Our service crews check the thermocouples in slab caster moulds between campaigns. Today they hold a hot iron to the copper by hand, and half the readings have to be repeated. We already have the measuring case. What's missing is the thing on the mould: a portable linear axis that takes heated contacts along the broad face and holds them against the copper at each thermocouple while the case records.

There are 11 columns at 150 mm, three thermocouples in each, 232, 347 and 462 mm below the mould's top. The cavity is 200 mm from face to face and at least 2 m long with the narrow faces run back. Behind the hot face there's 125 mm of flat top, the first 50 copper, then steel. No holes in the mould, and 10 mm clear of the copper while moving. Each contact must sit within 5 mm of its thermocouple, lie flat and press with at least 12 N. The case gives 230 V for 200 W per contact, one at a time, plus 24 V. No contact may pass 150 °C, and all touchable metal must be earthed. Moulds are drained, but expect drips and scale. One person should change columns in ten seconds, with no more than 80 N on anything. Somebody will lean on it: 150 N on a handle or lever and 100 N on anything worked by finger mustn't break it.

Keep it under 18 kg without cables and under 2 m long, because it goes up stairs. We'll make 15 a year, and I want each under 6,000 euros without the case. We have an ordinary machine shop with saws, lathes, mills, a press brake and welding. Outside we can get laser cutting, castings, mouldings, extrusions, 3D printing, plating, anodising, springs and circuit boards.

# The design

**What the mould asks for**

Eleven columns at 150 mm need 1,500 mm of travel, and the lowest contact works 462 mm below anything I can stand on. Small forces therefore become large moments. Three contacts at 16.7 N give 16.7 × (232 + 347 + 462) mm = 17 N m about the mould's top. Copper isn't magnetic, so any magnet has to sit on the steel, more than 50 mm behind the hot face.

**Three heads, moved by hand**

One head on a second, vertical slide would save two heaters but need 33 clampings instead of 11. Three fixed heads on one arm do a column at a time. A motor, reducer, belt and controller would add some 3 kg and use up all the slack under 18 kg. They would also spend money on a move of 150 mm that a hand makes in a second. So there are no drives.

**A guide against sag and roll**

Two 20 mm steel shafts held at their ends weigh 2 × 2.47 kg/m × 1.78 m = 8.8 kg and are still too limp. The clamped heads' roll of 22 N m, taken on shafts 80 mm apart, is 275 N on each, which bends it by 275 × 1,780³ / (48 × 210,000 × 7,850) = 20 mm in the middle. I use a 40 × 80 aluminium profile, 1,780 mm long, with a low size 15 rail on top and two short ball blocks 68 mm apart. The profile is bought by the metre and the rail cut to length with its blocks, and slot nuts take all 30 rail screws. How far the profile sags and twists between the feet must still be worked out from its maker's section values.

The clamped heads roll the carriage about the rail with 22 N m. An acetal slider in the profile's lowest slot, 84 mm below the rail's middle, backs the blocks. If it held the roll alone it would see 22 / 0.084 = 260 N. Its ends also meet the rubber buffers, which allow 1,630 mm of travel.

**Hooked over the edge**

Each foot is a length of unequal angle. A post stands on the mould's top and the long leg leans on the hot face, both through 2 mm of rubber. The leg ends 158 mm below the top, above the highest heads, so they pass under it. A switchable magnet of 450 N stands 56 to 96 mm behind the hot face, on steel.

The clamped heads try to tip the guide over the magnets' outer edges. The magnets resist with 2 × 450 N × 0.020 m = 18 N m, and the weight with about 147 N × 0.136 m = 20 N m. That is 38 against 17, but only on clean, flat steel. Scale under the poles takes some of the 450 N, so the pull has to be measured on a used mould.

**Swing and lock**

Moving the arm straight back would take another pair of slides. Instead it swings about an axis 594 mm above the lowest head. About 3.9 degrees lifts the heads off, and the arm's lower corner then stands 181 mm from the copper.

A toggle on each side holds the arm, and one bail works both. The middle pins go past centre, so the heads' springs lock it without a latch. The heads give 24 N m and the opening spring 3.4. At 14.1 mm from the axis that is 27.4 / 0.0141 = 1.94 kN, or 970 N per toggle. On a 4 mm pin in a 4 mm long PTFE-lined bush this is 61 MPa, too much for a bare zinc-plated hole to wear well, so all eight pins are hardened and run in bushes.

Cheeks, bars, links and lever plates are laser-cut S355, with the pins' and bushes' holes reamed afterwards. The bail is 5 mm flat bar bent to an inside radius of 5. Its outer fibre stretches 2.5 / 7.5 = 33%, so it is soft S235.

The toggles act 42 times nearer the axis than the lowest head, so their play matters. A jack screw under each bar's tail, 15 mm from the dowel the bar turns on, takes it up: a twelfth of a turn moves the lowest head 0.7 / 12 × 594 / 15 = 2.3 mm.

**Finding the column**

A bolt in the arm drops into slots milled in the profile's face. Its nose is 5.7 mm and the slots are 6 wide. They are 8 high because the bolt rises as the arm swings. A finger bar under the grip lifts a flat bar by 16 mm, and a slanted slot in it draws the bolt back 11 mm. The return spring gives 0.41 N/mm × 27.6 mm = 11 N at rest and 18 N lifted.

**Heads that lie flat**

Each tip is nickel-plated copper, 50 mm across and 10 thick, round a 200 W cartridge. It floats on a soft silicone sponge ring held by three shoulder screws, so it can rock, and the sponge keeps heat from the stainless sleeve. The sleeve's 12 mm stem slides in an oil-soaked bronze bush. The spring has 1.01 N/mm and is pressed 16.5 mm when clamped: 16.7 N. There are 10 mm of stroke left outward and 5 inward for uneven copper.

A tip of 185 g takes 71 J/K, so off the copper it heats by 200 / 71 = 2.8 K/s. A bimetal cut-out in each tip opens at 100 °C.

**A bought duct for the arm**

A die of our own, at perhaps 5,000 euros, would cost 330 a unit in the first year. A stock aluminium duct of 80 × 40 mm with its clip lid needs none. It is sawn, milled, drilled and anodised. Milled caps, yoke and head carrier are screwed inside and take the loads. The handle is printed in nylon, since 15 a year don't pay for a mould. Carriage plates are milled from 6061 plate; index bolt, trigger stem and head sleeves are turned.

**Leads and earth**

Power, signal and thermocouple cables meet the arm in one latched connector whose earth makes contact first. Each heater draws 200 / 230 = 0.87 A through its own plug. Foam combs hold the leads, and a tube keeps them off the moving trigger stem. Anodising is masked at the earth points and under the feet's screws. The carriage has a flexible earth lead from the arm's top, and the guide has one straight from the case, because ball blocks and lined bushes don't conduct reliably. No earth wire reaches the nylon handle, so the start button is plastic and its collar is turned from PVC. The plugs on the sensor board have 4, 5, 6, 7 and 8 poles, so none fits properly in another's place. The three mains plugs are alike, and only the final heat test shows a swap. Until each has a key of its own, that test must follow every change of a head too.

**Building and servicing**

Rail, blocks and carriage go on the profile first, then stops, feet, end plates and their earth terminals. The arm is filled from its open front, closed, hung in the cheeks and pinned, and the jack screws are set against a sample plate. A head comes out whole, because its plugs pass through the bush. To open the arm, the bottom cap and both lid screws come off and the lid slides out lengthwise, which is slow.

**Check against the brief**

- Reach: met. All 11 columns, with 5 mm left at the last one.
- Position within 5 mm: to be tested. Plays in forks, guides and bolt add up to 3 mm at the lowest head. That leaves 2 mm for placing the guide along the mould, and nothing on the guide sets that place. So the crew paints a line on the mould's steel top, 35 mm outside the first column, and sets the inner edge of the foot there to it.
- Contact force of 12 N: to be tested. The spring gives 16.7 N at the nominal press of 10 mm and 12 N at 5.4 mm, but friction in the bush and the beam's twist between the feet take some of that.
- Lying flat: to be tested.
- Clear of copper by 10 mm: missed in use. The top head's upper edge stands 13 mm off, but only the opening spring holds the arm there, with 1 N m to spare. About 4 N on the grip, away from the copper, overcomes that. A catch must lock the bail open during the move. How the hand that shuts the bail can free it has to be worked out, and the clearance be tested with it; releasing it takes some of the ten seconds.
- Cavity of 200 mm: met, 181.
- Flat top of 125 mm: met, 109. No holes in the mould: met.
- 230 V, 200 W each, 24 V: met.
- 150 °C limit: to be tested on every unit. A cut-out for 150 would let its tolerance and the heater's stored heat carry a tip past the limit, so it opens at 100, or at 105 with its tolerance. The heater's 11 g hold about 10 J/K. I estimate them 200 K hotter than the tip, which adds 200 × 10 / (71 + 10) = 25 K, and the cut-out 5 s late, which adds 5 × 2.8 = 14 K. That makes 105 + 25 + 14 = 144 °C. The tips work cooler for it, and one that reaches 95 °C on the copper may end its reading early, so that has to be tried too.
- All touchable metal earthed: missed in part. The arm's body, the carriage and the guide are bonded, but no earth wire reaches the finger bar, the bail or its links, and the toggles' lined bushes don't conduct reliably. No mains lead runs in any of them. Each needs a flexible earth lead, and how these can bend without catching a hand or the toggles has to be worked out. All touchable metal needs a continuity test on every unit.
- Drips and scale: to be tested. The lid laps the walls and the bottom cap has a drain, but the arm isn't watertight, so drained moulds only.
- Ten seconds a column: to be tested. Hand force: to be tested; I estimate 70 N to shut the bail.
- 150 N and 100 N without breakage: to be tested, with 100 N on the plastic start button too.
- Mass under 18 kg: met, about 15. Length under 2 m: met, 1.8.
- 6,000 euros: not costed. Hand drive, stock profile and duct, and no tooling serve it, but a priced parts list for 15 a year has to show it before release.

Leaning is the weak spot. With the heads clamped, (38 − 17.4) / 0.39 m, or about 53 N toward the copper at the grip, makes the magnets let go. The guide rocks back until the arm meets the opposite face, and that column must be tested again. At the end columns, where one foot carries most, less than 53 N will do it. A lean of 150 N takes 150 × 0.39 + 17.4 = 76 N m, twice what there is, so the guide will rock. Whether it may, if nothing breaks, is still to be asked of the buyer; if not, each magnet must hold at least (76 − 20) / (2 × 0.020) = 1,400 N, and more for the end columns. The 150 N test must be made at an end column too, and leave arm, feet and both copper faces unharmed. The bail's catch, the earth leads of finger bar, bail and links, and the lanyards named below aren't in the model yet, and they hold up its release. With the magnets off, the clamped guide needs a friction of 50 / 147 = 0.34, so they go on before the bail goes down. Unclamped, it relies on a friction of about 0.3, which a wet top may not give, so two short lanyards come with it. Each is looped through an end plate's hand hole and hooked to a fixed point outside the mould before the guide is set down.

design.py (build123d, millimetres) builds the pieces and their assembly, and ends with product, the parts list, where each made piece names the folder of its shop programs. Its other words: bodies: what moves as one, the first standing still; joins: how the copies of a body hold; joints: a tree, each at 0 in the pose drawn; after: joints that move first; holds_by: the pair that keeps a setting, or hand, or load; flexible: thin and springy; stops: copies that meet at the end of a range; loops: pins that close a linkage; springs: their two ends; cables: drawn only; order: each copy with the way it comes from, and how far; show: about six seconds of the product at work; stands: false if it is held, hung or bolted down; mounted: what a wall, door or bench holds; along: threaded on before the wire is fixed; part_of: the larger machine; yearly: how many are made in a year; spec: the ratings, loads, sizes and flows of such a product; tools: tool points with their payload. Part 1 of 4:

FILE: design.py
"""Mould thermocouple checker: a heating arm that is slid along a guide on top of a slab mould and clamped against the copper.

x points at the copper, y runs along the guide, z is up. The rail's middle is x = 0, the arm's middle y = 0, its lower end z = 0.
"""

import math
from collections import namedtuple

from build123d import *


UP, DOWN = (0, 0, 1), (0, 0, -1)
TO_COPPER, FROM_COPPER = (1, 0, 0), (-1, 0, 0)
FAR, NEAR = (0, 1, 0), (0, -1, 0)
SIDES = (-1, 1)  # near, far
ON = (Align.CENTER, Align.CENTER, Align.MIN)
UNDER = (Align.CENTER, Align.CENTER, Align.MAX)

# ---------------------------------------------------------------- screws and holes
PITCH = {2.5: 0.45, 3: 0.5, 4: 0.7, 5: 0.8, 6: 1, 8: 1.25}
# Screws in metal that have no lock nut or lock washer are set with threadlocker; those in the tips with a grade for 200 C.
CLEARANCE = {3: 3.4, 4: 4.5, 5: 5.5, 6: 6.6, 8: 9}
CAP_HEAD = {3: (5.5, 3, 2.5), 4: (7, 4, 3), 5: (8.5, 5, 4), 6: (10, 6, 5)}  # ISO 4762: across, high, key
BUTTON_HEAD = {3: (5.7, 1.65, 2), 4: (7.6, 2.2, 2.5), 8: (14, 4.4, 5)}  # ISO 7380
PAN_HEAD = {2.5: (5, 2.1), 3: (5.6, 2.4)}  # ISO 7045
SUNK_HEAD = 2.24  # ISO 10642: across, in thread diameters
COUNTERBORE = {4: (7.5, 4.4), 5: (9.5, 5.4)}  # across, deep
DRILL_POINT = 118
PILOT_PAST = 2.5  # pitches of drilled hole under a blind thread
REAM_STOCK, REAM_PAST = 0.2, 1  # a reamed hole is drilled so much smaller and, if blind, so much deeper
LEAD_IN, CHAMFER = 0.3, 0.5  # at the mouth of a seat; on a turned end
DOWEL_GRIP, DOWEL_PLAY = 0.02, 0.04  # a dowel's seat is reamed so much under size, the hole that slips over it so much over

# kind: drill, ream, pocket, tap, counterbore or countersink (the last three by the screw's size); way: into the metal; places: the mouths
Holes = namedtuple("Holes", "kind size depth way places blind", defaults=[False])

# ---------------------------------------------------------------- guide
BEAM_W, BEAM_H, BEAM_R = 40, 80, 4  # 40 series profile, slot 8
BEAM_Z = 565
BEAM_TOP, BEAM_BOTTOM = BEAM_Z + BEAM_H / 2, BEAM_Z - BEAM_H / 2
COLUMN_PITCH = 150
COLUMNS, NEAR_OVERHANG = 11, 80
BEAM_OVERHANG = 200  # beyond the first column
BEAM_L = BEAM_OVERHANG + (COLUMNS - 1) * COLUMN_PITCH + NEAR_OVERHANG
BEAM_Y = BEAM_OVERHANG - BEAM_L / 2
SLOT_W, SLOT_LIP, SLOT_DEEP = 8, 4.5, 12.25
SLOT_HALF = [(SLOT_W / 2, 0), (SLOT_W / 2, SLOT_LIP), (6.8, SLOT_LIP), (6.8, 2.5), (10.5, 2.5), (10.5, 7.5), (5.75, SLOT_DEEP)]  # across, deep
SLOT_ROWS = (-20, 20)
CORE_D = 6.8
BEAM_VOID = [(17, 7.5), (11, 7.5), (6, 12.5)]  # a quarter of the middle chamber
CORNER_VOID, BEAM_WALL = 5, 2.2
INDEX_W, INDEX_H, INDEX_WALL = 6, 8, BEAM_W / 2 - BEAM_VOID[0][0]  # higher than wide, since the bolt rises as the arm swings
INDEX_PLACES = [(-BEAM_W / 2, -BEAM_Y - k * COLUMN_PITCH, 0) for k in range(COLUMNS)]
BEAM_HOLES = [Holes("tap", 8, 20, (0, -s, 0), [(0, s * BEAM_L / 2, z) for z in SLOT_ROWS]) for s in SIDES]
COPPER_X, MOULD_TOP = 32, 520  # the mould's hot face and its top

RAIL_W, RAIL_H, RAIL_WAIST = 15, 12.5, 11  # low profile rail, size 15
RAIL_PITCH, RAIL_FIRST = 60, 17
RAIL_HOLE, RAIL_HEAD, RAIL_SINK = 4.5, 7.5, 5.3
RAIL_SCREWS_Y = [BEAM_OVERHANG - RAIL_FIRST - k * RAIL_PITCH for k in range((BEAM_L - RAIL_FIRST) // RAIL_PITCH + 1)]
PLUG_T = 1.2
BLOCK_W, BLOCK_H, BLOCK_GAP, BLOCK_L, BLOCK_STEEL_L, BLOCK_SEAL = 34, 24, 4.5, 48, 23, 4  # short, low ball block, size 15, with double seals
BLOCKS_Y = (-34, 34)
BLOCK_SCREWS_X, BLOCK_THREAD = (-13, 13), 6
SEAL_SCREWS, SEAL_SCREW_L, SEAL_SCREW_SUNK, SEAL_THREAD = [(x, 12) for x in (-12, 12)], 14, 2.5, 5  # x and z of the screws that hold each end cap
PORT_Z, PORT_DEEP = 18.5, 7  # each end cap's front port is shut by a screw
GREASE_Y, GREASE_D, GREASE_RING = 14.5, 2, 6  # its top port, whose ring seals on the top plate
NUT_L, NUT_W, NUT_B, NUT_EDGE, NUT_NECK, NUT_RIB, NUT_END = 22, 13.5, 6.4, 4, 7.8, 1.2, 8  # slot nut, slot 8
NUT_BALL, NUT_BALL_OUT = 3.5, 1.3

END_T = 5
END_HALF = [(BEAM_W / 2, -BEAM_H / 2, BEAM_R), (BEAM_W / 2, 37, 6), (55, 69, 10), (55, 103, 10)]  # from the beam's middle: x, z, radius
HAND_HOLE_L, HAND_HOLE_H, HAND_HOLE_Z = 84, 23, 80
END_HOLES = [Holes("tap", 4, END_T, UP, [(0, 0, 0)])]  # for the guide's earth screw, at either end; its tip stands in the beam's middle chamber

STOP_W, STOP_L, STOP_H = 24, 47, 14  # under each end of the beam
STOP_SCREWS = (9, 32)  # from the beam's end
BUFFER_D, BUFFER_H, BUFFER_STUD = 10, 8, 6
STOP_HOLES = [
    Holes("counterbore", 5, STOP_H, UP, [(0, -y, -STOP_H) for y in STOP_SCREWS]),
    Holes("tap", 4, BUFFER_STUD + 1, FAR, [(0, -STOP_L, -STOP_H / 2)], True),
]

# feet: x from the beam's back, z down from the heel. Each hooks over the mould's edge: its post stands on the top and its long leg leans on
# the hot face, both on rubber, so the guide rests by its weight from a friction of 0.3. Switched on, the magnets hold it against the heads.
FOOT_W, FOOT_T, FOOT_REACH, FOOT_DROP = 30, 10, 100, 200  # a length of unequal angle
FOOT_FROM_END = 150
MAGNET_X, MAGNET_L, MAGNET_H, MAGNET_THREAD = 68, 40, 32, 12  # on the steel behind the copper
FOOT_Z = MOULD_TOP + MAGNET_H + FOOT_T
PAD_T, PAD_L = COPPER_X - BEAM_W // 2 - FOOT_T, 20
POST_X, POST_H = 27, MAGNET_H - PAD_T
FOOT_SCREWS_Y = (-8.5, 8.5)
FOOT_HOLES = [
    Holes("drill", CLEARANCE[6], FOOT_T, FROM_COPPER, [(FOOT_T, y, FOOT_Z - BEAM_Z - SLOT_ROWS[0]) for y in FOOT_SCREWS_Y]),
    *[Holes("countersink", 5, FOOT_T, UP, [(x, y, 0) for y in FOOT_SCREWS_Y]) for x in (POST_X, MAGNET_X + MAGNET_L / 2)],
]
POST_HOLES = [Holes("tap", 5, 12, UP, [(0, y, 0) for y in FOOT_SCREWS_Y], True)]
SWITCH_T, SWITCH_GAP, SWITCH_SHAFT, SWITCH_SHAFT_L, SWITCH_TURN = 12, 1, 8, 3, 90
ROTOR_D, ROTOR_L, ROTOR_PLAY = 20, 10, 0.1  # the magnet that the lever turns
SWITCH_OUTLINE = [(8, -8, 6), (-9, -8, 6), (-15, 28, 14), (10, 61, 12), (75, 61, 5), (75, 50, 5), (15, 50, 8), (-1, 28, 10)]  # the magnet's lever: y and z from its shaft

# ---------------------------------------------------------------- toggle clamps: x and z from the swing axis
SWING_X, SWING_Z = -10, 652
TOGGLE_Y = 28  # middle plane of each toggle
BAR_T, PLATE_T, TOGGLE_GAP = 4, 2, 5
# Each pin is pressed into its fork and turns in a PTFE-lined bush, so no bare hole wears
PIN_D, PIN_PLAY, PIN_GRIP = 4, 0.03, TOGGLE_GAP + 2 * PLATE_T + 0.1
PIN_SEAT = PIN_D - PIN_PLAY - DOWEL_GRIP
WRAPPED_BUSH_BORE, WRAPPED_BUSH_L, WRAPPED_BUSH_WALL, WRAPPED_BUSH_CH = PIN_D, BAR_T, 0.75, 0.5
WRAPPED_BUSH_OD = WRAPPED_BUSH_BORE + 2 * WRAPPED_BUSH_WALL
PIN_SWING, PIN_HORN, PIN_BASE = (0, 0), (3, 17), (23, -3)
PIN_KNEE = (9.6, 9.5)  # 0.6 past the line from horn to base, so the heads' springs lock the bail
LINK_L, LINK_W = math.dist(PIN_KNEE, PIN_BASE), 9
LINK_ANGLE = math.degrees(math.atan2(PIN_BASE[1] - PIN_KNEE[1], PIN_BASE[0] - PIN_KNEE[0]))
BAIL_LIFT = 27  # until the lever plates' noses meet the cheeks
BAR_TAIL, BAR_BOTTOM, BAR_TOP = -44, -5, 11
BAR_OUTLINE = [(BAR_TAIL, BAR_BOTTOM, 2), (5, BAR_BOTTOM, 4), (5.5, 3, 3), (3.5, 9, 5), (7.5, 16, 3), (7.5, 21.5, 4), (-1, 21.5, 4), (-11, BAR_TOP, 4), (BAR_TAIL, BAR_TOP, 2)]
LEVER_REST = 2  # height at which the lever plates land on the cheeks
LEVER_OUTLINE = [(-5.5, 12.5, 1.5), (-2, 22.5, 3), (6, 22.5, 10), (43, 14, 2), (43, LEVER_REST, 2), (18, LEVER_REST, 5), (5, 5.5, 3), (1.5, 12.5, 1.5)]
CHEEK_FROM, CHEEK_TO, CHEEK_FOOT, CHEEK_TOE, CHEEK_BEND = -7, 28, 13, 3, 3
CHEEK_TOP = [(CHEEK_TO, LEVER_REST, 3), (19, LEVER_REST, 3), (14, -0.5, 4), (6, 2, 4), (0.5, 10, 1.5), (CHEEK_FROM, 10, 2)]
CHEEK_SCREWS, CHEEK_SCREW_OUT = (3, 17), 8.5  # two gauge rods through all four cheeks line them up while these are tightened
BAIL_FROM, BAIL_TO, BAIL_Z, BAIL_H, BAIL_R, BAIL_EDGE = 31, 65, 7, 12, 7.5, 2  # round-edged flat bar, as thick as the forks' gap
LUG_Z, LUG_SCREWS = 3, (-32, -18)
# With its two screws eased, a jack screw under its tail turns each bar about a dowel. That takes up the pins' play and sets how far
# the heads are pressed
DOWEL_X, JACK_X, JACK_Y = -25, -40, TOGGLE_Y + 0.5
LUG_PINS, DOWEL_LENGTHS, DOWEL_FLOOR = (JACK_X, DOWEL_X), (16, 20), 9.8  # the seats' floors, from the arm's middle
ADAPTER_FROM, ADAPTER_TO, ADAPTER_T = -46, -12, 6
LEDGE_TO, LEDGE_TOP, LEDGE_BOTTOM, LEDGE_OUT, JACK_L = -35, BAR_BOTTOM - 1, -12, 6, 12
ADAPTER_OUTLINE = [(ADAPTER_FROM, LEDGE_BOTTOM, 2), (LEDGE_TO + 1, LEDGE_BOTTOM, 2), (ADAPTER_TO, BAR_BOTTOM, 2), (ADAPTER_TO, BAR_TOP, 2), (ADAPTER_FROM, BAR_TOP, 2)]
LEDGE_OUTLINE = [(ADAPTER_FROM, LEDGE_BOTTOM, 2), (LEDGE_TO, LEDGE_BOTTOM, 1), (LEDGE_TO, LEDGE_TOP, 1), (ADAPTER_FROM, LEDGE_TOP, 1)]
BAR_HOLES = [
    Holes("ream", WRAPPED_BUSH_OD, BAR_T, DOWN, [(x, y, BAR_T / 2) for x, y in (PIN_SWING, PIN_HORN)]),
    Holes("ream", PIN_D + DOWEL_PLAY, BAR_T, DOWN, [(DOWEL_X, LUG_Z, BAR_T / 2)]),
    Holes("drill", CLEARANCE[4], BAR_T, DOWN, [(x, LUG_Z, BAR_T / 2) for x in LUG_SCREWS]),
]
LINK_HOLES = [Holes("ream", WRAPPED_BUSH_OD, BAR_T, DOWN, [(x, 0, BAR_T / 2) for x in (0, LINK_L)])]
LEVER_HOLES = [Holes("ream", PIN_SEAT, PLATE_T, DOWN, [(x, y, PLATE_T / 2) for x, y in (PIN_HORN, PIN_KNEE)])]

# ---------------------------------------------------------------- carriage
CARRIAGE_HALF, CARRIAGE_T, CARRIAGE_FRONT = 54, 10, -22
TOP_PLATE_Z, TOP_PLATE_BACK, TOP_PLATE_CORNER = BEAM_TOP + BLOCK_H, 18, 5
CARRIAGE_TOP = TOP_PLATE_Z + CARRIAGE_T
BOTTOM_PLATE_Z, BOTTOM_PLATE_BACK = 498, 12
SIDE_PLATE_IN, SIDE_PLATE_H = 21, CARRIAGE_TOP - BOTTOM_PLATE_Z
SIDE_SCREWS_Y = (27, 45)  # in the middle of the top plate's edge
CHEEK_DROP = SWING_Z - CARRIAGE_TOP
CHEEK_SCREW_PLACES = [(SWING_X + x, s * TOGGLE_Y + t * (TOGGLE_GAP / 2 + CHEEK_SCREW_OUT)) for s in SIDES for t in SIDES for x in CHEEK_SCREWS]
NIPPLE_D, NIPPLE_GRIP, NIPPLE_L, NIPPLE_HEAD, NIPPLE_HEAD_H, NIPPLE_RECESS, NIPPLE_SUNK = 4, 0.05, 4, 6, 2, 7.5, 3
NIPPLES_Y = [y + s * GREASE_Y for y, s in zip(BLOCKS_Y, SIDES)]
SLIDER_BACK, SLIDER_L, SLIDER_TONGUE, SLIDER_SCREWS_Y = 12, 40, SLOT_W - 0.2, (-10, 10)
SLIDER_Z = BOTTOM_PLATE_Z + CARRIAGE_T
SLIDER_H = BEAM_BOTTOM - 0.5 - SLIDER_Z
# A spring in the slider swings the unclamped arm off the copper and keeps the bail up: 2.6 N m against 1.6 N m of the arm's weight
OPENER_Z, OPENER_BORE, OPENER_DEEP, OPENER_SEAT = SLIDER_Z + SLIDER_H / 2, 11, 30, 1.5
TRAVEL_FAR = BEAM_OVERHANG - STOP_L - BUFFER_H - SLIDER_L / 2
TRAVEL_NEAR = 2 * BEAM_Y - TRAVEL_FAR
ANGLE_T, ANGLE_R, ANGLE_EDGE, ANGLE_TOP = 3, 2, 1, 538
GUIDE_PLAY, GUIDE_BASE, GUIDE_LEG, GUIDE_H, GUIDE_SCREW_OUT, GUIDE_SCREWS_Z = 0.3, 18, 10, 28, 11, (-7, 7)
EDGE_TAPS = Holes("tap", 4, 12, TO_COPPER, [(CARRIAGE_FRONT, s * y, CARRIAGE_T / 2) for s in SIDES for y in SIDE_SCREWS_Y], True)
TOP_PLATE_HOLES = [
    Holes("counterbore", 4, CARRIAGE_T, DOWN, [(x, y, CARRIAGE_T) for y in BLOCKS_Y for x in BLOCK_SCREWS_X]),
    *[Holes(kind, d, deep, DOWN, [(0, y, CARRIAGE_T) for y in NIPPLES_Y]) for kind, d, deep in (("ream", NIPPLE_D, CARRIAGE_T), ("pocket", NIPPLE_RECESS, NIPPLE_SUNK))],
    Holes("tap", 4, CARRIAGE_T, DOWN, [(x, y, CARRIAGE_T) for x, y in CHEEK_SCREW_PLACES]),
    EDGE_TAPS,
]
BOTTOM_PLATE_HOLES = [Holes("counterbore", 4, CARRIAGE_T, UP, [(0, y, 0) for y in SLIDER_SCREWS_Y]), EDGE_TAPS]
SLIDER_HOLES = [
    Holes("tap", 4, 12, UP, [(0, y, 0) for y in SLIDER_SCREWS_Y], True),
    Holes("pocket", OPENER_BORE, OPENER_DEEP, TO_COPPER, [(CARRIAGE_FRONT, 0, OPENER_Z - SLIDER_Z)]),
]
GUIDE_HOLES = [Holes("countersink", 3, ANGLE_T, TO_COPPER, [(-ANGLE_T, GUIDE_SCREW_OUT, z) for z in GUIDE_SCREWS_Z])]
CARRIAGE_EARTH_AT = (-45, 590)  # y and z of the earth screw in the near side plate
CARRIAGE_EARTH_HOLES = [Holes("tap", 4, CARRIAGE_T, TO_COPPER, [(-CARRIAGE_T, CARRIAGE_EARTH_AT[0], CARRIAGE_EARTH_AT[1] - BOTTOM_PLATE_Z)])]

# ---------------------------------------------------------------- arm: x from its back, which faces the copper
# Channel and lid are a stock duct 80 x 40 with its clip lid, bought by the metre.
ARM_X, ARM_D, ARM_W, ARM_L = -25, 80, 40, 830
ARM_BACK, ARM_WALL, ARM_R = 4, 2.5, 1
ARM_IN = ARM_W / 2 - ARM_WALL
SEAM_X, LID_T, LID_R = -71, 2.5, 4
LAP_L, LAP_T, LAP_PLAY = 4, 1.2, 0.3  # each wall's edge lies between the lid's skirt and its tongue
TONGUE_T, TONGUE_PLAY, CATCH_X, BARB, BARB_L = 1, 0.2, -61.5, 0.35, 3  # the tongues snap into the walls from end to end
CLEAR_X, CLEAR_W = CATCH_X + BARB_L, 15.5  # in front of this, all keeps so far from the middle, for the tongues
GROOVES_X, GROOVE_W, GROOVE_DEEP = (-24, -38, -52), 0.8, 0.3
# The blocks inside lie on the back wall and the near wall, and leave room at the far wall for the profile's tolerance
BLOCK_ROOM = 0.5
BLOCK_SIDES = (-ARM_IN, ARM_IN - BLOCK_ROOM)
TOP_CAP_H, BOTTOM_CAP_H, CAP_T, CAP_R, CAP_STEP_R = 20, 12, 2, 2, 7  # each cap's flange covers the ends of channel and lid
CAP_SCREWS_X, CAP_SCREW_Z = (-53, -12, -33), 816  # the first and the last hold earth terminals too
CAP_BACK_SCREWS = [(y, 822) for y in (-9, 9)]
BOTTOM_SCREWS_Y, BOTTOM_SCREW_Z, DRAIN_X, DRAIN_D = (-10, 10), (CAP_T + BOTTOM_CAP_H) / 2, -50, 3
YOKE_Z, YOKE_H, YOKE_D = 645, 33, 48  # backs the lugs and seats the trigger's spring
YOKE_SCREWS_X, YOKE_SCREW_Z = (-46, -16), 671
YOKE_BACK_SCREWS = [(y, z) for y in (-4.5, 4.5) for z in (650, 670)]
OPENING_SPRING = dict(wire=1, outer=10, active_coils=18, free_length=72, fitted_length=CARRIAGE_FRONT + OPENER_DEEP - ARM_X + OPENER_SEAT)
LUG_SHIFT = SWING_X - ARM_X
STOP_ANGLE_X, STOP_ANGLE_BASE, STOP_ANGLE_LEG, STOP_ANGLE_H, STOP_ANGLE_SCREW, STOP_ANGLE_SCREWS_Z = -19, 13, 11, 22, 8.5, (-5.5, 5.5)
STOP_ANGLE_HOLES = [Holes("countersink", 3, ANGLE_T, TO_COPPER, [(-ANGLE_T, STOP_ANGLE_SCREW, z) for z in STOP_ANGLE_SCREWS_Z])]

# handle: x and z from the middle of its foot
HANDLE_X, SPACER_D, SPACER_W, SPACER_H = -54, 38, 27, 31
HANDLE_SCREWS_X, WIRE_WAY_X, WIRE_WAY_D = (-12, 12), 2, 9
SLOPE_START, SLOPE_ANGLE, SLOPE_RUN = 22, 45, 24
GRIP_R, GRIP_AT = 4, (70, 0, 49)
HANDLE_OUTLINE = [(-SPACER_D / 2, 0, 0), (SPACER_D / 2, 0, 0), (SPACER_D / 2, 41, 13), (103, 41, 8), (113, 35, 8), (135, 35, 10), (135, 57, 10), (20, 57, 14),
                  (SLOPE_RUN - SPACER_D / 2, SLOPE_START + SLOPE_RUN, 30), (-SPACER_D / 2, SLOPE_START, 0)]
BUTTON_RUN = 11
BUTTON_AT = (BUTTON_RUN - SPACER_D / 2, 0, SLOPE_START + BUTTON_RUN)
BUTTON_WAY = (-math.sin(math.radians(SLOPE_ANGLE)), 0, math.cos(math.radians(SLOPE_ANGLE)))
COLLAR_FLANGE, COLLAR_FLANGE_T, COLLAR_HEX, COLLAR_HEX_TOP, COLLAR_D, COLLAR_H, COLLAR_SPIGOT, COLLAR_SPIGOT_L = 20, 1.5, 16, 4.5, 15.5, 9, 15, 5
BUTTON_THREAD, BUTTON_PITCH, BUTTON_TRAVEL, BUTTON_ROOM = 12, 0.75, 1.5, 19
LAMP_X, LAMP_Z, LAMP_SEAT, LAMP_WAY = 7, 41, 4, 3.2
INSERT_D, INSERT_L = 6, 10

# trigger and index bolt
TRIGGER_X, TRIGGER_LIFT, BOLT_STROKE = -24, 16, 11
STEM_D, STEM_Z, STEM_L, STEM_FORK, STEM_PIN_Z, STEM_PIN_D = 12, 765, 101, 14, 7, 3
FINGER_D, FINGER_Z, FINGER_SEAT, FINGER_REACH, FINGER_THREAD, FINGER_STUD, FINGER_RELIEF = 10, 95, 3, 56, 6, 8.5, 2
STEM_GUIDE_SEAT, STEM_GUIDE_GRIP, STEM_GUIDE_IN, STEM_GUIDE_D, STEM_GUIDE_L, STEM_GUIDE_BORE = 16, 0.06, 17, 17.8, 40, 12.1  # long, so that a pull on the bar's end can't jam it
GUARD_D, GUARD_WALL, GUARD_SEAT, GUARD_L = 20, 1, 3, 134  # an insulating tube from the yoke up over the stem guide keeps all leads off the stem
PULL_T, PULL_W, PULL_TOP, PULL_WAY = 3, 7, 212, 9  # x from the trigger's axis, heights from the bolt's
FORK_W, FINGER_SEAT_D = PULL_T + 0.2, FINGER_D + 0.2
CAM_FROM, CAM_TO, CAM_LOW, CAM_HIGH, CAM_PIN_X, CAM_PIN_D = -18, 7, -23, 24, -1, 4
CAM_SLOT_W = CAM_PIN_D + 0.1
CAM_ANGLE = math.degrees(math.atan2(TRIGGER_LIFT, BOLT_STROKE))
SEAT_WASHER_T, SPRING_SEAT_D, SPRING_SEAT_DEEP = 1.6, 13.5, 2
TRIGGER_SPRING = dict(wire=1, outer=12.5, active_coils=14, free_length=84, fitted_length=YOKE_Z + SPRING_SEAT_DEEP - BEAM_Z - CAM_HIGH - SEAT_WASHER_T)
BOLT_D, BOLT_TAIL, BOLT_SHOULDER, BOLT_TIP, BOLT_NOSE = 10, -54, 3, 14.5, 5.7
BOLT_SLOT_W, BOLT_SLOT_FROM, BOLT_SLOT_TO = 3.4, -44.5, -3.5
HOUSING_D, HOUSING_W, HOUSING_H, HOUSING_WINDOW_W, HOUSING_WINDOW_R, HOUSING_PLAY, HOUSING_SCREWS_Y = 54, 32, 24, 12, 3.5, 0.15, (-11, 11)
STEM_HOLES = [
    Holes("ream", STEM_PIN_D - DOWEL_GRIP, STEM_D, FAR, [(0, -STEM_D / 2, STEM_PIN_Z)]),
    Holes("tap", FINGER_THREAD, STEM_D / 2 + FINGER_SEAT, FROM_COPPER, [(FINGER_SEAT, 0, FINGER_Z)]),
]
PULL_HOLES = [Holes("drill", STEM_PIN_D + 0.1, PULL_T, DOWN, [(0, STEM_Z + STEM_PIN_Z - BEAM_Z, PULL_T / 2)])]
BOLT_HOLES = [Holes("ream", CAM_PIN_D - DOWEL_GRIP, BOLT_D, FAR, [(TRIGGER_X + CAM_PIN_X, -BOLT_D / 2, 0)])]
HOUSING_HOLES = [
    Holes("ream", BOLT_D, HOUSING_D, FROM_COPPER, [(-ARM_BACK, 0, 0)]),
    Holes("tap", 4, 12, FROM_COPPER, [(-ARM_BACK, y, 0) for y in HOUSING_SCREWS_Y], True),
    Holes("drill", 5, (HOUSING_W - HOUSING_WINDOW_W) / 2, FAR, [(TRIGGER_X + CAM_PIN_X, -HOUSING_W / 2, 0)]),
]

# heads: z from the contact face back into the arm
HEAD_LOW, HEAD_PITCH = 58, 115
HEAD_OUT, HEAD_IN = 10, 5  # the stroke that is left each way when they are clamped against the copper
HEADS_Z = [HEAD_LOW + k * HEAD_PITCH for k in range(3)]
TIP_D, TIP_T, TIP_EDGE = 50, 10, 1
BOSS_D, BOSS_FLAT, TIP_FLOOR = 16, 6.5, 2.5
HEATER_D, HEATER_L, HEATER_SCREW_Z = 10, 25, 23.5
BOSS_END = TIP_FLOOR + HEATER_L
PROBE_D, PROBE_L, PROBE_R, PROBE_DEEP = 2, 22, 9.3, 7
CUTOUT_W, CUTOUT_T, CUTOUT_L, CUTOUT_Z = 5.4, 2.4, 13.5, 11
# Each tip floats on a sponge ring and three shoulder screws, so that it rocks 1.5 degrees and lies flat on the copper
FLANGE_D, FLANGE_T, BREAK_T, BREAK_FREE, TIP_SCREW_R = 40, 3, 2, 3, 16
SHOULDER_SCREW, SHOULDER_L = (7, 1.8, 4, 4.5), FLANGE_T + BREAK_T  # DIN 923 M3: head across and high, shoulder across, thread
BREAK_D = 2 * TIP_SCREW_R - SHOULDER_SCREW[2]  # the shoulders centre the ring; it is narrow, so that the head's spring can rock the tip on it
TIP_SCREWS = [(TIP_SCREW_R * math.cos(math.radians(a)), TIP_SCREW_R * math.sin(math.radians(a))) for a in (60, 180, 300)]
FLANGE_Z = TIP_T + BREAK_T
HUB_D, HUB_BORE, HUB_END, HUB_FLOOR = 24, 22, 36, 1.5
SLEEVE_STEM, SLEEVE_STOP, SLEEVE_FLAT, SLEEVE_BORE, RUNNING_PLAY = 12, 13.5, 5.2, 8.5, 0.04
LINER_D, LINER_WALL, LINER_OUT = 8.4, 0.5, 2  # lines the stem for the leads
BUSH_D, BUSH_L, BUSH_FLANGE, BUSH_FLANGE_T = 18, 20, 24, 3
BUSH_Z = COPPER_X - ARM_X + ARM_BACK - BUSH_FLANGE_T
KEY_Z, KEY_L, KEY_W, KEY_T, KEY_PLAY = BUSH_Z + BUSH_L + HEAD_OUT, 2 * ARM_IN - 1, 26, 2, 0.15  # runs between the arm's walls, so no head can wind up its leads
CLIP_Z, CLIP_T, CLIP_GROOVE, CLIP_SLOT = KEY_Z + KEY_T + 0.1, 1, 11.5, 1.1  # DIN 471 12 x 1
SLEEVE_END = CLIP_Z + 3
HEAD_SPRING = dict(wire=1.2, outer=16.5, active_coils=5, free_length=38.5, fitted_length=BUSH_Z - HUB_END)  # 7 N free, 17 N clamped
CARRIER_T, CARRIER_W, CARRIER_LOW, CARRIER_TOP = 16, 32, HEADS_Z[0] - 40, HEADS_Z[-1] + 80
CARRIER_SCREWS_Z = [z - 28 for z in HEADS_Z] + [HEADS_Z[-1] + 40]
TAG_Y, TAG_UP, TAG_END = 8, 58, 12
EARTH_POINTS = [*[(-TAG_Y, z + TAG_UP) for z in HEADS_Z], (TAG_Y, HEADS_Z[-1] + TAG_UP)]  # one screw for each heater's earth and one for the supply's
ARM_SENSOR_AT, ARM_SENSOR_END = (TAG_Y, HEADS_Z[1] + 42), 16
# Each head's mains plug goes up into a socket on the carrier's top. Plugs and earth tag pass through the bush, so a head is changed whole.
MAINS_Y, MAINS_PITCH, MAINS_BODY, MAINS_NOSE, MAINS_NOSE_L, MAINS_BELOW, MAINS_ABOVE, MAINS_GRIP_L, MAINS_BARB = -8, 4, (6, 9), (4, 7), 8, 9, 12, 9, 0.5
PANEL_FROM, PANEL_TO, PANEL_W, PANEL_T, PANEL_PLAY = -30, -100, 15, 2, 0.2
PANEL_SCREWS = [(ARM_X - ARM_BACK - CARRIER_T / 2, MAINS_Y + y) for y in (-3.5, 3.5)]
TIP_HOLES = [
    Holes("tap", 3, 5.5, DOWN, [(x, y, TIP_T) for x, y in TIP_SCREWS], True),
    Holes("drill", PROBE_D + 0.1, PROBE_DEEP, DOWN, [(PROBE_R, 0, TIP_T)], True),
    Holes("tap", 3, (BOSS_D - HEATER_D) / 2 + 0.5, FAR, [(0, -BOSS_D / 2, HEATER_SCREW_Z)]),
]
SLEEVE_HOLES = [Holes("drill", CLEARANCE[4], FLANGE_T, UP, [(x, y, FLANGE_Z) for x, y in TIP_SCREWS])]
CARRIER_HOLES = [
    Holes("ream", BUSH_D, CARRIER_T, FROM_COPPER, [(-ARM_BACK, 0, z) for z in HEADS_Z]),
    Holes("tap", 4, 9.5, FROM_COPPER, [(-ARM_BACK, 0, z) for z in CARRIER_SCREWS_Z], True),
    Holes("tap", 4, 9.5, TO_COPPER, [(-ARM_BACK - CARRIER_T, y, z) for y, z in [*EARTH_POINTS, ARM_SENSOR_AT]], True),
    Holes("tap", 3, 7.5, DOWN, [(x - ARM_X, y, CARRIER_TOP) for x, y in PANEL_SCREWS], True),
]

# connector, size 10B: x along it, z out of the arm's back
PLUG_Z = 765
GASKET_T, BASE_FLANGE_L, BASE_FLANGE_T, SHELL_L, SHELL_W, SHELL_R, BASE_TOP = 2, 93, 3.5, 72.5, 43, 5, 29
GASKET_FREE = 2.5  # squeezed by a fifth
BASE_SCREWS = [(x, y) for x in (-41.5, 41.5) for y in (-16, 16)]
INSERT_SCREWS = [(x, y) for x in (-28.5, 28.5) for y in (-13.5, 13.5)]
WINDOW_L, WINDOW_W, WINDOW_R = 60, 35, 4  # the panel cut-out of size 10B
SHELF_L, SHELF_W, SHELF_GAP, SHELF_DEEP = 65, 35, 19, 9  # the inserts are screwed to four corner posts
MALE_SHELF, FEMALE_SHELF, EAR_T, BODY_L, BODY_W, BODY_END = 19, 36, 3, 48, 34, 50
CONTACT_D, CONTACT_L, CONTACT_PITCH, CONTACT_ROW = 2.5, 12, 7, 8
# The inserts' steel end frames carry the earth: their blades meet 3 mm before any pin does, and their screws bond base and hood
FRAME_T, BLADE_T, BLADE_W, BLADE_L, CLAMP_L, CLAMP_H, PIN_CLAMP_Z = 1, 1.5, 8, CONTACT_L + 3, 4.5, 8, 4
CLAMP_X = BODY_L / 2 + FRAME_T + CLAMP_L / 2
HOOD_TOP, HOOD_TOP_L, HOOD_TOP_W, NECK_D, NECK_TOP = 74, 65, 39, 30, 93
PEG_X, PEG_D, PIVOT_Z, CATCH_Z = 13, 6, 20, 35
LATCH_IN, LATCH_T, LATCH_BRIDGE, LATCH_END = 22.5, 4.5, 41, 46
LATCH_OUTLINE = [(5, 12, 6), (22, 14, 8), (LATCH_END, 25, 3), (LATCH_END, 40, 4), (30, 48, 12), (4, 46, 3), (4, 38, 2), (PEG_X + 3.2, 38, 2.9), (PEG_X + 3.2, 31, 2.9), (5, 27, 5)]
GLAND_D, GLAND_THREAD, GLAND_HEX, GLAND_H, GLAND_BORE = 25, 8, 29, 27, 17.8  # M25 x 1.5
WRAP_D, WRAP_L, CABLE_D, GREEN_D, GREEN_UP, TIE_T = 20, 38, 8, 3, 3.8, 1.2

# inside the arm, on its back wall
BOARD_L, BOARD_W, BOARD_T, BOARD_Z, BOARD_R, STANDOFF_L, STANDOFF_HEX = 90, 32, 1.6, 455, 2, 10, 5.5
BOARD_SCREWS = [(x, y) for x in (-40, 40) for y in (-11, 11)]
# The board's sockets are JST PH, each with a pole count of its own, so that no two leads can change places; heads and handle use poles 1 to 4
HEAD_POLES, HANDLE_POLES, MAIN_POLES, POLE_PITCH, LAST_POLE_X = (4, 5, 6), 7, 8, 2, -21
BOARD_HEAD_SOCKETS = [(LAST_POLE_X - (poles - 1) * POLE_PITCH / 2, y) for poles, y in zip(HEAD_POLES, (-11, 0, 11))]
BOARD_MAIN_SOCKET, BOARD_HANDLE_SOCKET, SOCKET_H = (31, 0), (23, 3), 6
LANES_X = (-94, -85, -76)  # where each head's leads rise; the first lane goes on past the index bolt and the yoke
HOLDERS_Z, HOLDER_FROM, HOLDER_TO, HOLDER_T, HOLDER_SLIT, HOLDER_LOOM, LOOM_Y = (255, 600, 700), -70, -99, 8, 0.8, 3.5, 8  # foam combs that grip the leads
TRUNK_Y, TRUNK_D, TRUNK_WALL, TRUNK_FROM, TRUNK_TO = -9.5, 7, 0.5, 420, 715  # the sleeve round the mains cores

CAP_FRONT = LID_T - ARM_D
TOP_CAP_Z = ARM_L - TOP_CAP_H
TOP_CAP_HOLES = [
    Holes("ream", STEM_GUIDE_SEAT, TOP_CAP_H, UP, [(TRIGGER_X, 0, 0)]),
    Holes("drill", WIRE_WAY_D, TOP_CAP_H, UP, [(HANDLE_X + WIRE_WAY_X, 0, 0)]),
    Holes("drill", CLEARANCE[5], TOP_CAP_H, UP, [(HANDLE_X + x, 0, 0) for x in HANDLE_SCREWS_X]),
    Holes("tap", 4, 9, FAR, [(x, BLOCK_SIDES[0], CAP_SCREW_Z - TOP_CAP_Z) for x in CAP_SCREWS_X], True),
    Holes("tap", 4, 9, FROM_COPPER, [(-ARM_BACK, y, z - TOP_CAP_Z) for y, z in CAP_BACK_SCREWS], True),
    Holes("tap", 3, 6.3, TO_COPPER, [(CAP_FRONT, 0, CAP_SCREW_Z - TOP_CAP_Z)], True),
]
BOTTOM_CAP_HOLES = [
    Holes("drill", DRAIN_D, BOTTOM_CAP_H, DOWN, [(DRAIN_X, 0, BOTTOM_CAP_H)]),
    Holes("tap", 3, 7, FROM_COPPER, [(-ARM_BACK, y, BOTTOM_SCREW_Z) for y in BOTTOM_SCREWS_Y], True),
    Holes("tap", 3, 7, TO_COPPER, [(CAP_FRONT, 0, BOTTOM_SCREW_Z)], True),
]
SPACER_HOLES = [
    Holes("drill", WIRE_WAY_D, SPACER_H, DOWN, [(WIRE_WAY_X, 0, SPACER_H)]),
    Holes("drill", CLEARANCE[5], SPACER_H, DOWN, [(x, 0, SPACER_H) for x in HANDLE_SCREWS_X]),
]
YOKE_HOLES = [
    Holes("drill", PULL_WAY, YOKE_H, UP, [(TRIGGER_X, 0, 0)]),
    Holes("pocket", SPRING_SEAT_D, SPRING_SEAT_DEEP, UP, [(TRIGGER_X, 0, 0)]),
    Holes("pocket", GUARD_D + 0.1, GUARD_SEAT, DOWN, [(TRIGGER_X, 0, YOKE_H)]),
    *[row for s, y in zip(SIDES, BLOCK_SIDES) for row in (
        Holes("ream", PIN_D - DOWEL_GRIP, abs(y) - DOWEL_FLOOR, (0, -s, 0), [(x + LUG_SHIFT, y, SWING_Z + LUG_Z - YOKE_Z) for x in LUG_PINS], True),
        Holes("tap", 4, 9, (0, -s, 0), [(LUG_SCREWS[0] + LUG_SHIFT, y, SWING_Z + LUG_Z - YOKE_Z)], True),
        Holes("tap", 3, 6.5, (0, -s, 0), [(x, y, YOKE_SCREW_Z - YOKE_Z) for x in YOKE_SCREWS_X], True))],
    Holes("tap", 4, 9, FROM_COPPER, [(-ARM_BACK, y, z - YOKE_Z) for y, z in YOKE_BACK_SCREWS], True),
]
# x, z and size of what passes each wall into the yoke; the dowels pass clear
YOKE_WAYS = [*[(x + LUG_SHIFT, SWING_Z + LUG_Z, PIN_D + 1) for x in LUG_PINS], (LUG_SCREWS[0] + LUG_SHIFT, SWING_Z + LUG_Z, CLEARANCE[4]), *[(x, YOKE_SCREW_Z, CLEARANCE[3]) for x in YOKE_SCREWS_X]]
HOUSING_SCREW_HOLES = Holes("countersink", 4, ARM_BACK, FROM_COPPER, [(0, y, BEAM_Z) for y in HOUSING_SCREWS_Y])
CARRIER_SCREW_HOLES = Holes("countersink", 4, ARM_BACK, FROM_COPPER, [(0, 0, z) for z in CARRIER_SCREWS_Z])
BOTTOM_SCREW_HOLES = Holes("countersink", 3, ARM_BACK, FROM_COPPER, [(0, y, BOTTOM_SCREW_Z) for y in BOTTOM_SCREWS_Y])
STANDOFF_SCREW_HOLES = Holes("countersink", 3, ARM_BACK, FROM_COPPER, [(0, y, BOARD_Z + x) for x, y in BOARD_SCREWS])
BACK_SCREW_HOLES = Holes("drill", CLEARANCE[4], ARM_BACK, FROM_COPPER, [(0, y, z) for y, z in YOKE_BACK_SCREWS + CAP_BACK_SCREWS])
CHANNEL_BACK_HOLES = [
    Holes("drill", BUSH_FLANGE + 1, ARM_BACK, FROM_COPPER, [(0, 0, z) for z in HEADS_Z]),
    Holes("drill", BOLT_D + 0.5, ARM_BACK, FROM_COPPER, [(0, 0, BEAM_Z)]),
    Holes("pocket", OPENER_BORE, OPENER_SEAT, FROM_COPPER, [(0, 0, OPENER_Z)]),
    HOUSING_SCREW_HOLES, CARRIER_SCREW_HOLES, BOTTOM_SCREW_HOLES, STANDOFF_SCREW_HOLES, BACK_SCREW_HOLES,
    Holes("tap", 4, ARM_BACK + 2, FROM_COPPER, [(0, y, PLUG_Z + x) for x, y in BASE_SCREWS], True),
]
CHANNEL_SIDE_HOLES = [
    Holes("drill", CLEARANCE[4], ARM_WALL, FAR, [(x, -ARM_W / 2, CAP_SCREW_Z) for x in CAP_SCREWS_X]),
    *[Holes("drill", d, ARM_WALL, (0, -s, 0), [(x, s * ARM_W / 2, z)]) for s in SIDES for x, z, d in YOKE_WAYS],
    *[Holes("drill", CLEARANCE[3], ARM_WALL, (0, -s, 0), [(STOP_ANGLE_X - STOP_ANGLE_SCREW, s * ARM_W / 2, ANGLE_TOP - STOP_ANGLE_H / 2 + z) for z in STOP_ANGLE_SCREWS_Z]) for s in SIDES],
]
LID_HOLES = [Holes("drill", CLEARANCE[3], LID_T, TO_COPPER, [(-ARM_D, 0, CAP_SCREW_Z)]), Holes("countersink", 3, LID_T, TO_COPPER, [(-ARM_D, 0, BOTTOM_SCREW_Z)])]


# ================================================================ helpers
def facing(point, way, x=None):
    """A place whose z points along way."""
    return Location(Plane(point, x_dir=x or (TO_COPPER if abs(way[0]) < 0.5 else FAR), z_dir=way))


def drill_point(d):
    return d / 2 / math.tan(math.radians(DRILL_POINT / 2))


def pilot(row):
    """Size and depth of the drill that opens a row of holes."""
    if row.kind == "tap":
        return round(row.size - PITCH[row.size], 1), row.depth + PILOT_PAST * PITCH[row.size] * row.blind
    if row.kind == "ream":
        return round(row.size - REAM_STOCK, 1), row.depth + REAM_PAST * row.blind
    return row.size if row.kind in ("drill", "pocket") else CLEARANCE[row.size], row.depth


def has_lead_in(row):
    """Every reamed seat has one, except in the toggles' thin plates, where the pin's chamfer leads."""
    return row.kind == "ream" and row.depth > PLATE_T


def cut_holes(table):
    """Cuts a table of holes into the part that is being built."""
    for row in table:
        d, deep = pilot(row)
        with Locations(*[facing(place, row.way) for place in row.places]):
            Cylinder((row.size if row.kind in ("tap", "ream") else d) / 2, row.depth, align=ON, mode=Mode.SUBTRACT)
            if row.blind:
                Cylinder(d / 2, deep, align=ON, mode=Mode.SUBTRACT)
                with Locations((0, 0, deep)):
                    Cone(d / 2, 0, drill_point(d), align=ON, mode=Mode.SUBTRACT)
            if row.kind == "counterbore":
                Cylinder(COUNTERBORE[row.size][0] / 2, COUNTERBORE[row.size][1], align=ON, mode=Mode.SUBTRACT)
            if row.kind == "countersink":
                Cone(SUNK_HEAD * row.size / 2, d / 2, (SUNK_HEAD * row.size - d) / 2, align=ON, mode=Mode.SUBTRACT)
            if has_lead_in(row):
                Cone(row.size / 2 + LEAD_IN, row.size / 2, LEAD_IN, align=ON, mode=Mode.SUBTRACT)


def rounded(corners):
    """A sketch through corners (x, y, radius)."""
    with BuildSketch() as shape:
        with BuildLine():
            Polyline(*[c[:2] for c in corners], close=True)
        make_face()
        for x, y, radius in corners:
            if radius:
                fillet(shape.vertices().sort_by_distance((x, y, 0))[0], radius)
    return shape.sketch


def both_halves(half, axis=0):
    """A half outline and its mirror image, with that coordinate turned round."""
    return half + [tuple(-v if k == axis else v for k, v in enumerate(corner)) for corner in reversed(half)]


def turned(profile, axis=Axis.Z):
    """A solid of revolution through corners (radius, length)."""
    with BuildPart() as part:
        with BuildSketch(Plane.XZ if axis == Axis.Z else Plane.YX):
            Polygon(*profile, align=None)
        revolve(axis=axis)
    return part.part


def flat_piece(outline, thickness, holes):
    with BuildPart() as part:
        extrude(outline, amount=thickness / 2, both=True)
        cut_holes(holes)
    return part.part


# ================================================================ guide
def beam_section():
    with BuildSketch() as section:
        RectangleRounded(BEAM_W, BEAM_H, BEAM_R)
        mouths = [Location((0, s * BEAM_H / 2), 90 + 90 * s) for s in SIDES] + [Location((s * BEAM_W / 2, z), 90 * s) for s in SIDES for z in SLOT_ROWS]
        with Locations(*mouths):
            Polygon(*both_halves(SLOT_HALF), align=None, mode=Mode.SUBTRACT)
        with Locations(*[(0, z) for z in SLOT_ROWS]):
            Circle(CORE_D / 2, mode=Mode.SUBTRACT)
        Polygon(*both_halves(both_halves(BEAM_VOID), 1), align=None, mode=Mode.SUBTRACT)
        with GridLocations(BEAM_W - 2 * BEAM_WALL - CORNER_VOID, BEAM_H - 2 * BEAM_WALL - CORNER_VOID, 2, 2):
            RectangleRounded(CORNER_VOID, CORNER_VOID, 1.5, mode=Mode.SUBTRACT)
    return section.sketch


def make_beam():
    with BuildPart() as beam:
        with BuildSketch(Plane.XZ):
            add(beam_section())
        extrude(amount=BEAM_L / 2, both=True)
        with BuildSketch(Plane.YZ.offset(-BEAM_W / 2)):
            with Locations(*[place[1:] for place in INDEX_PLACES]):
                SlotOverall(INDEX_H, INDEX_W, 90)
        extrude(amount=INDEX_WALL, mode=Mode.SUBTRACT)
        cut_holes(BEAM_HOLES)
    return beam.part


def rail_section(play):
    w, n, h = RAIL_W / 2 + play, RAIL_WAIST / 2 + play, RAIL_H
    return both_halves([(w, -play), (w, 0.45 * h), (n, 0.58 * h), (n, 0.68 * h), (w, 0.8 * h), (w, 0.95 * h + play), (w - 0.05 * h, h + play)])


def make_rail():
    with BuildPart() as rail:
        with BuildSketch(Plane.XZ):
            Polygon(*rail_section(0), align=None)
        extrude(amount=BEAM_L / 2, both=True)
        with Locations(*[(0, y - BEAM_Y, RAIL_H) for y in RAIL_SCREWS_Y]):
            CounterBoreHole(RAIL_HOLE / 2, RAIL_HEAD / 2, RAIL_SINK, RAIL_H)
    return rail.part


def make_ball_block():
    with BuildPart() as block:
        with Locations((0, 0, BLOCK_GAP)):
            Box(BLOCK_W, BLOCK_STEEL_L, BLOCK_H - BLOCK_GAP, align=ON)
        chamfer(block.edges().filter_by(Axis.Y).group_by(Axis.Z)[-1], 0.5)
        with BuildSketch(Plane.XZ):
            Polygon(*rail_section(0.05), align=None)
        extrude(amount=BLOCK_L, both=True, mode=Mode.SUBTRACT)
        with Locations(*[(x, 0, BLOCK_H) for x in BLOCK_SCREWS_X]):
            Hole(2, BLOCK_THREAD)
        with Locations(*[facing((x, s * BLOCK_STEEL_L / 2, z), (0, s, 0)) for s in SIDES for x, z in SEAL_SCREWS]):
            Hole(1.25, SEAL_THREAD)
    return block.part


def make_block_end():
    """The cap that turns the balls round, with its seals and grease ports."""
    length, high = (BLOCK_L - BLOCK_STEEL_L) / 2, BLOCK_H - BLOCK_GAP
    with BuildPart() as end:
        with Locations((0, BLOCK_STEEL_L / 2, BLOCK_GAP)):
            Box(BLOCK_W - 1, length - BLOCK_SEAL, high - 0.5, align=(Align.CENTER, Align.MIN, Align.MIN))
            Box(BLOCK_W - 2, length, high - 1, align=(Align.CENTER, Align.MIN, Align.MIN))
        with Locations((0, GREASE_Y, BLOCK_H)):
            Cylinder(GREASE_RING / 2, 1, align=UNDER)
            Hole(GREASE_D / 2, BLOCK_H - PORT_Z)
        with Locations(facing((0, BLOCK_L / 2, PORT_Z), FAR)):
            Hole(1.5, PORT_DEEP)
        with Locations(*[facing((x, BLOCK_L / 2, z), FAR) for x, z in SEAL_SCREWS]):
            CounterBoreHole(1.4, 2.7, SEAL_SCREW_SUNK, length)
        with BuildSketch(Plane.XZ):
            Polygon(*rail_section(0.05), align=None)
        extrude(amount=BLOCK_L, both=True, mode=Mode.SUBTRACT)
    return end.part


def make_rail_plug():
    return turned([(0, 0), (RAIL_HEAD / 2, 0), (RAIL_HEAD / 2, 0.2 - PLUG_T), (RAIL_HEAD / 2 - 0.2, -PLUG_T), (0, -PLUG_T)])

def make_slot_nut(thread):
    with BuildPart() as nut:
        with BuildSketch(Plane.YZ.offset(-NUT_END)):
            Polygon(*both_halves([(NUT_W / 2 - NUT_B + NUT_EDGE, -NUT_B), (NUT_W / 2, -NUT_EDGE), (NUT_W / 2, 0), (NUT_NECK / 2, 0), (NUT_NECK / 2, NUT_RIB)]), align=None)
        extrude(amount=NUT_L)
        with Locations((NUT_L - NUT_END - NUT_BALL / 2 - 0.6, 0, NUT_BALL / 2 - NUT_B - NUT_BALL_OUT)):
            Sphere(NUT_BALL / 2)  # the sprung ball, which presses on the slot's floor
        Hole(thread / 2)
    return nut.part


def make_end_plate():
    with BuildPart() as plate:
        with BuildSketch():
            add(rounded(both_halves(END_HALF)))
            with Locations((0, HAND_HOLE_Z)):
                SlotOverall(HAND_HOLE_L, HAND_HOLE_H, mode=Mode.SUBTRACT)
            with Locations(*[(0, z) for z in SLOT_ROWS]):
                Circle(CLEARANCE[8] / 2, mode=Mode.SUBTRACT)
        extrude(amount=END_T)
        cut_holes(END_HOLES)
    return plate.part


def make_stop_block():
    with BuildPart() as block:
        with BuildSketch():
            RectangleRounded(STOP_W, STOP_L, 2, align=(Align.CENTER, Align.MAX))
        extrude(amount=-STOP_H)
        cut_holes(STOP_HOLES)
    return block.part


def make_buffer():
    return turned([(0, -BUFFER_STUD), (2, -BUFFER_STUD), (2, 0), (BUFFER_D / 2, 0), (BUFFER_D / 2, BUFFER_H - 1), (BUFFER_D / 2 - 1, BUFFER_H), (0, BUFFER_H)])


def make_foot():
    with BuildPart() as foot:
        with BuildSketch(Plane.XZ):
            Polygon((0, 0), (FOOT_REACH, 0), (FOOT_REACH, FOOT_T), (FOOT_T, FOOT_T), (FOOT_T, FOOT_DROP), (0, FOOT_DROP), align=None)
        extrude(amount=FOOT_W / 2, both=True)
        cut_holes(FOOT_HOLES)
    return foot.part


def make_foot_post():
    with BuildPart() as post:
        Box(PAD_L, FOOT_W, POST_H, align=ON)
        cut_holes(POST_HOLES)
    return post.part


def make_foot_pad():
    with BuildPart() as pad:
        with BuildSketch():
            RectangleRounded(PAD_L, FOOT_W, 2)
        extrude(amount=PAD_T)
    return pad.part


def make_magnet():
    """Its poles stand on z = 0."""
    with BuildPart() as magnet:
        Box(MAGNET_L, FOOT_W, MAGNET_H, align=ON)
        chamfer(magnet.edges().filter_by(Axis.Z), 1)
        with Locations(facing((MAGNET_L / 2, 0, MAGNET_H / 2), TO_COPPER)):
            Hole((SWITCH_SHAFT + ROTOR_PLAY) / 2, SWITCH_SHAFT_L)
            with Locations((0, 0, ROTOR_PLAY - SWITCH_SHAFT_L)):
                Cylinder((ROTOR_D + ROTOR_PLAY) / 2, ROTOR_L + 2 * ROTOR_PLAY, align=UNDER, mode=Mode.SUBTRACT)
        with Locations(*[(0, y, MAGNET_H) for y in FOOT_SCREWS_Y]):
            Hole(2.5, MAGNET_THREAD)
    return magnet.part


def make_magnet_lever():
    with BuildPart() as lever:
        with BuildSketch(Plane.YZ.offset(SWITCH_GAP)):
            add(rounded(SWITCH_OUTLINE))
        extrude(amount=SWITCH_T)
        fillet(lever.edges().filter_by(Axis.X, reverse=True), 3)
        with Locations(facing((-SWITCH_SHAFT_L, 0, 0), TO_COPPER)):
            Cylinder(SWITCH_SHAFT / 2, SWITCH_SHAFT_L + SWITCH_T / 2, align=ON)
            Cylinder(ROTOR_D / 2, ROTOR_L, align=UNDER)
    return lever.part


# ================================================================ carriage
def make_top_plate():
    with BuildPart() as plate:
        with BuildSketch() as plan:
            with Locations((CARRIAGE_FRONT, 0)):
                Rectangle(TOP_PLATE_BACK - CARRIAGE_FRONT, 2 * CARRIAGE_HALF, align=(Align.MIN, Align.CENTER))
            chamfer(plan.vertices().group_by(Axis.X)[-1], TOP_PLATE_CORNER)
        extrude(amount=CARRIAGE_T)
        cut_holes(TOP_PLATE_HOLES)
    return plate.part


def make_bottom_plate():
    with BuildPart() as plate:
        with Locations((CARRIAGE_FRONT, 0, 0)):
            Box(BOTTOM_PLATE_BACK - CARRIAGE_FRONT, 2 * CARRIAGE_HALF, CARRIAGE_T, align=(Align.MIN, Align.CENTER, Align.MIN))
        cut_holes(BOTTOM_PLATE_HOLES)
    return plate.part


def side_plate_holes(side):
    return [
        Holes("counterbore", 4, CARRIAGE_T, TO_COPPER, [(-CARRIAGE_T, side * y, z) for z in (CARRIAGE_T / 2, SIDE_PLATE_H - CARRIAGE_T / 2) for y in SIDE_SCREWS_Y]),
        Holes("tap", 3, CARRIAGE_T, TO_COPPER, [(-CARRIAGE_T, side * (ARM_W / 2 + GUIDE_PLAY + GUIDE_SCREW_OUT), ANGLE_TOP - GUIDE_H / 2 + z - BOTTOM_PLATE_Z) for z in GUIDE_SCREWS_Z]),
    ]


def make_far_side_plate():
    with BuildPart() as plate:
        with Locations((0, SIDE_PLATE_IN, 0)):
            Box(CARRIAGE_T, CARRIAGE_HALF - SIDE_PLATE_IN, SIDE_PLATE_H, align=(Align.MAX, Align.MIN, Align.MIN))
        cut_holes(side_plate_holes(1))
    return plate.part


def make_near_side_plate():
    with BuildPart() as plate:
        mirror(make_far_side_plate(), about=Plane.XZ)
        cut_holes(CARRIAGE_EARTH_HOLES)
    return plate.part


def make_slider():
    with BuildPart() as slider:
        with Locations((CARRIAGE_FRONT, 0, 0)):
            Box(SLIDER_BACK - CARRIAGE_FRONT, SLIDER_L, SLIDER_H, align=(Align.MIN, Align.CENTER, Align.MIN))
        with BuildSketch(Plane.XY.offset(SLIDER_H)) as tongue:  # runs in the beam's lowest slot and backs the ball blocks against roll
            Rectangle(SLIDER_TONGUE, SLIDER_L)
            chamfer(tongue.vertices(), 1)
        extrude(amount=BEAM_BOTTOM + SLOT_LIP - SLIDER_Z - SLIDER_H)
        cut_holes(SLIDER_HOLES)
    return slider.part


def make_opening_spring():
    return coil(OPENING_SPRING)


def make_grease_nipple():
    r, head, bore = (NIPPLE_D + NIPPLE_GRIP) / 2, NIPPLE_HEAD / 2, GREASE_D / 2
    return turned([(bore, -NIPPLE_L), (r - LEAD_IN, -NIPPLE_L), (r, LEAD_IN - NIPPLE_L), (r, 0), (head, 0), (head, NIPPLE_HEAD_H), (head - 0.6, NIPPLE_HEAD_H), (bore, NIPPLE_HEAD_H - 1)])


def small_angle(base, leg, height, holes):
    """The base lies on x = 0 and runs along y; the leg stands out toward -x."""
    with BuildPart() as angle:
        with BuildSketch():
            add(rounded([(0, 0, ANGLE_R), (0, base, 0), (-ANGLE_T, base, ANGLE_EDGE), (-ANGLE_T, ANGLE_T, ANGLE_R), (-leg, ANGLE_T, ANGLE_EDGE), (-leg, 0, ANGLE_EDGE)]))
        extrude(amount=height / 2, both=True)
        cut_holes(holes)
    return angle.part


def make_guide_angle():
    return small_angle(GUIDE_BASE, GUIDE_LEG, GUIDE_H, GUIDE_HOLES)


# ================================================================ toggles
def cheek_holes(hand):
    return [
        Holes("ream", PIN_SEAT, PLATE_T, (0, 0, hand), [(x, y, 0) for x, y in (PIN_SWING, PIN_BASE)]),
        Holes("drill", CLEARANCE[4], PLATE_T, FAR, [(x, -CHEEK_DROP, hand * CHEEK_SCREW_OUT) for x in CHEEK_SCREWS]),
    ]


def make_right_cheek():
    outer = CHEEK_BEND + PLATE_T
    with BuildPart() as cheek:
        extrude(rounded([(CHEEK_FROM, outer - CHEEK_DROP, 0), (CHEEK_TO, outer - CHEEK_DROP, 0), *CHEEK_TOP]), amount=PLATE_T, dir=UP)
        with BuildSketch(Plane.YZ.offset(CHEEK_FROM)):  # the bend
            with Locations((outer - CHEEK_DROP, outer)):
                Circle(outer)
                Circle(CHEEK_BEND, mode=Mode.SUBTRACT)
                Rectangle(outer, outer, align=(Align.MAX, Align.MAX), mode=Mode.INTERSECT)
        extrude(amount=CHEEK_TO - CHEEK_FROM)
        with BuildSketch(Plane.XZ.offset(CHEEK_DROP)):  # the foot
            add(rounded([(CHEEK_FROM, outer, 0), (CHEEK_TO, outer, 0), (CHEEK_TO, CHEEK_FOOT, CHEEK_TOE), (CHEEK_FROM, CHEEK_FOOT, CHEEK_TOE)]))
        extrude(amount=PLATE_T, dir=FAR)
        cut_holes(cheek_holes(1))
    return cheek.part


def make_left_cheek():
    with BuildPart() as cheek:
        mirror(make_right_cheek(), about=Plane.XY)
    return cheek.part


def make_toggle_bar():
    return flat_piece(rounded(BAR_OUTLINE), BAR_T, BAR_HOLES)


def make_link():
    with BuildSketch() as outline:
        SlotCenterPoint((LINK_L / 2, 0), (LINK_L, 0), LINK_W)
    return flat_piece(outline.sketch, BAR_T, LINK_HOLES)


def make_lever_plate():
    return flat_piece(rounded(LEVER_OUTLINE), PLATE_T, LEVER_HOLES)


def make_bail():
    with BuildPart() as bail:
        with BuildLine() as path:
            FilletPolyline(*both_halves([(BAIL_FROM, -TOGGLE_Y), (BAIL_TO, -TOGGLE_Y)], 1), radius=BAIL_R)
        with BuildSketch(Plane.YZ.offset(BAIL_FROM)):
            with Locations((-TOGGLE_Y, 0)):
                RectangleRounded(TOGGLE_GAP, BAIL_H, BAIL_EDGE)
        sweep(path=path.line)
    return bail.part
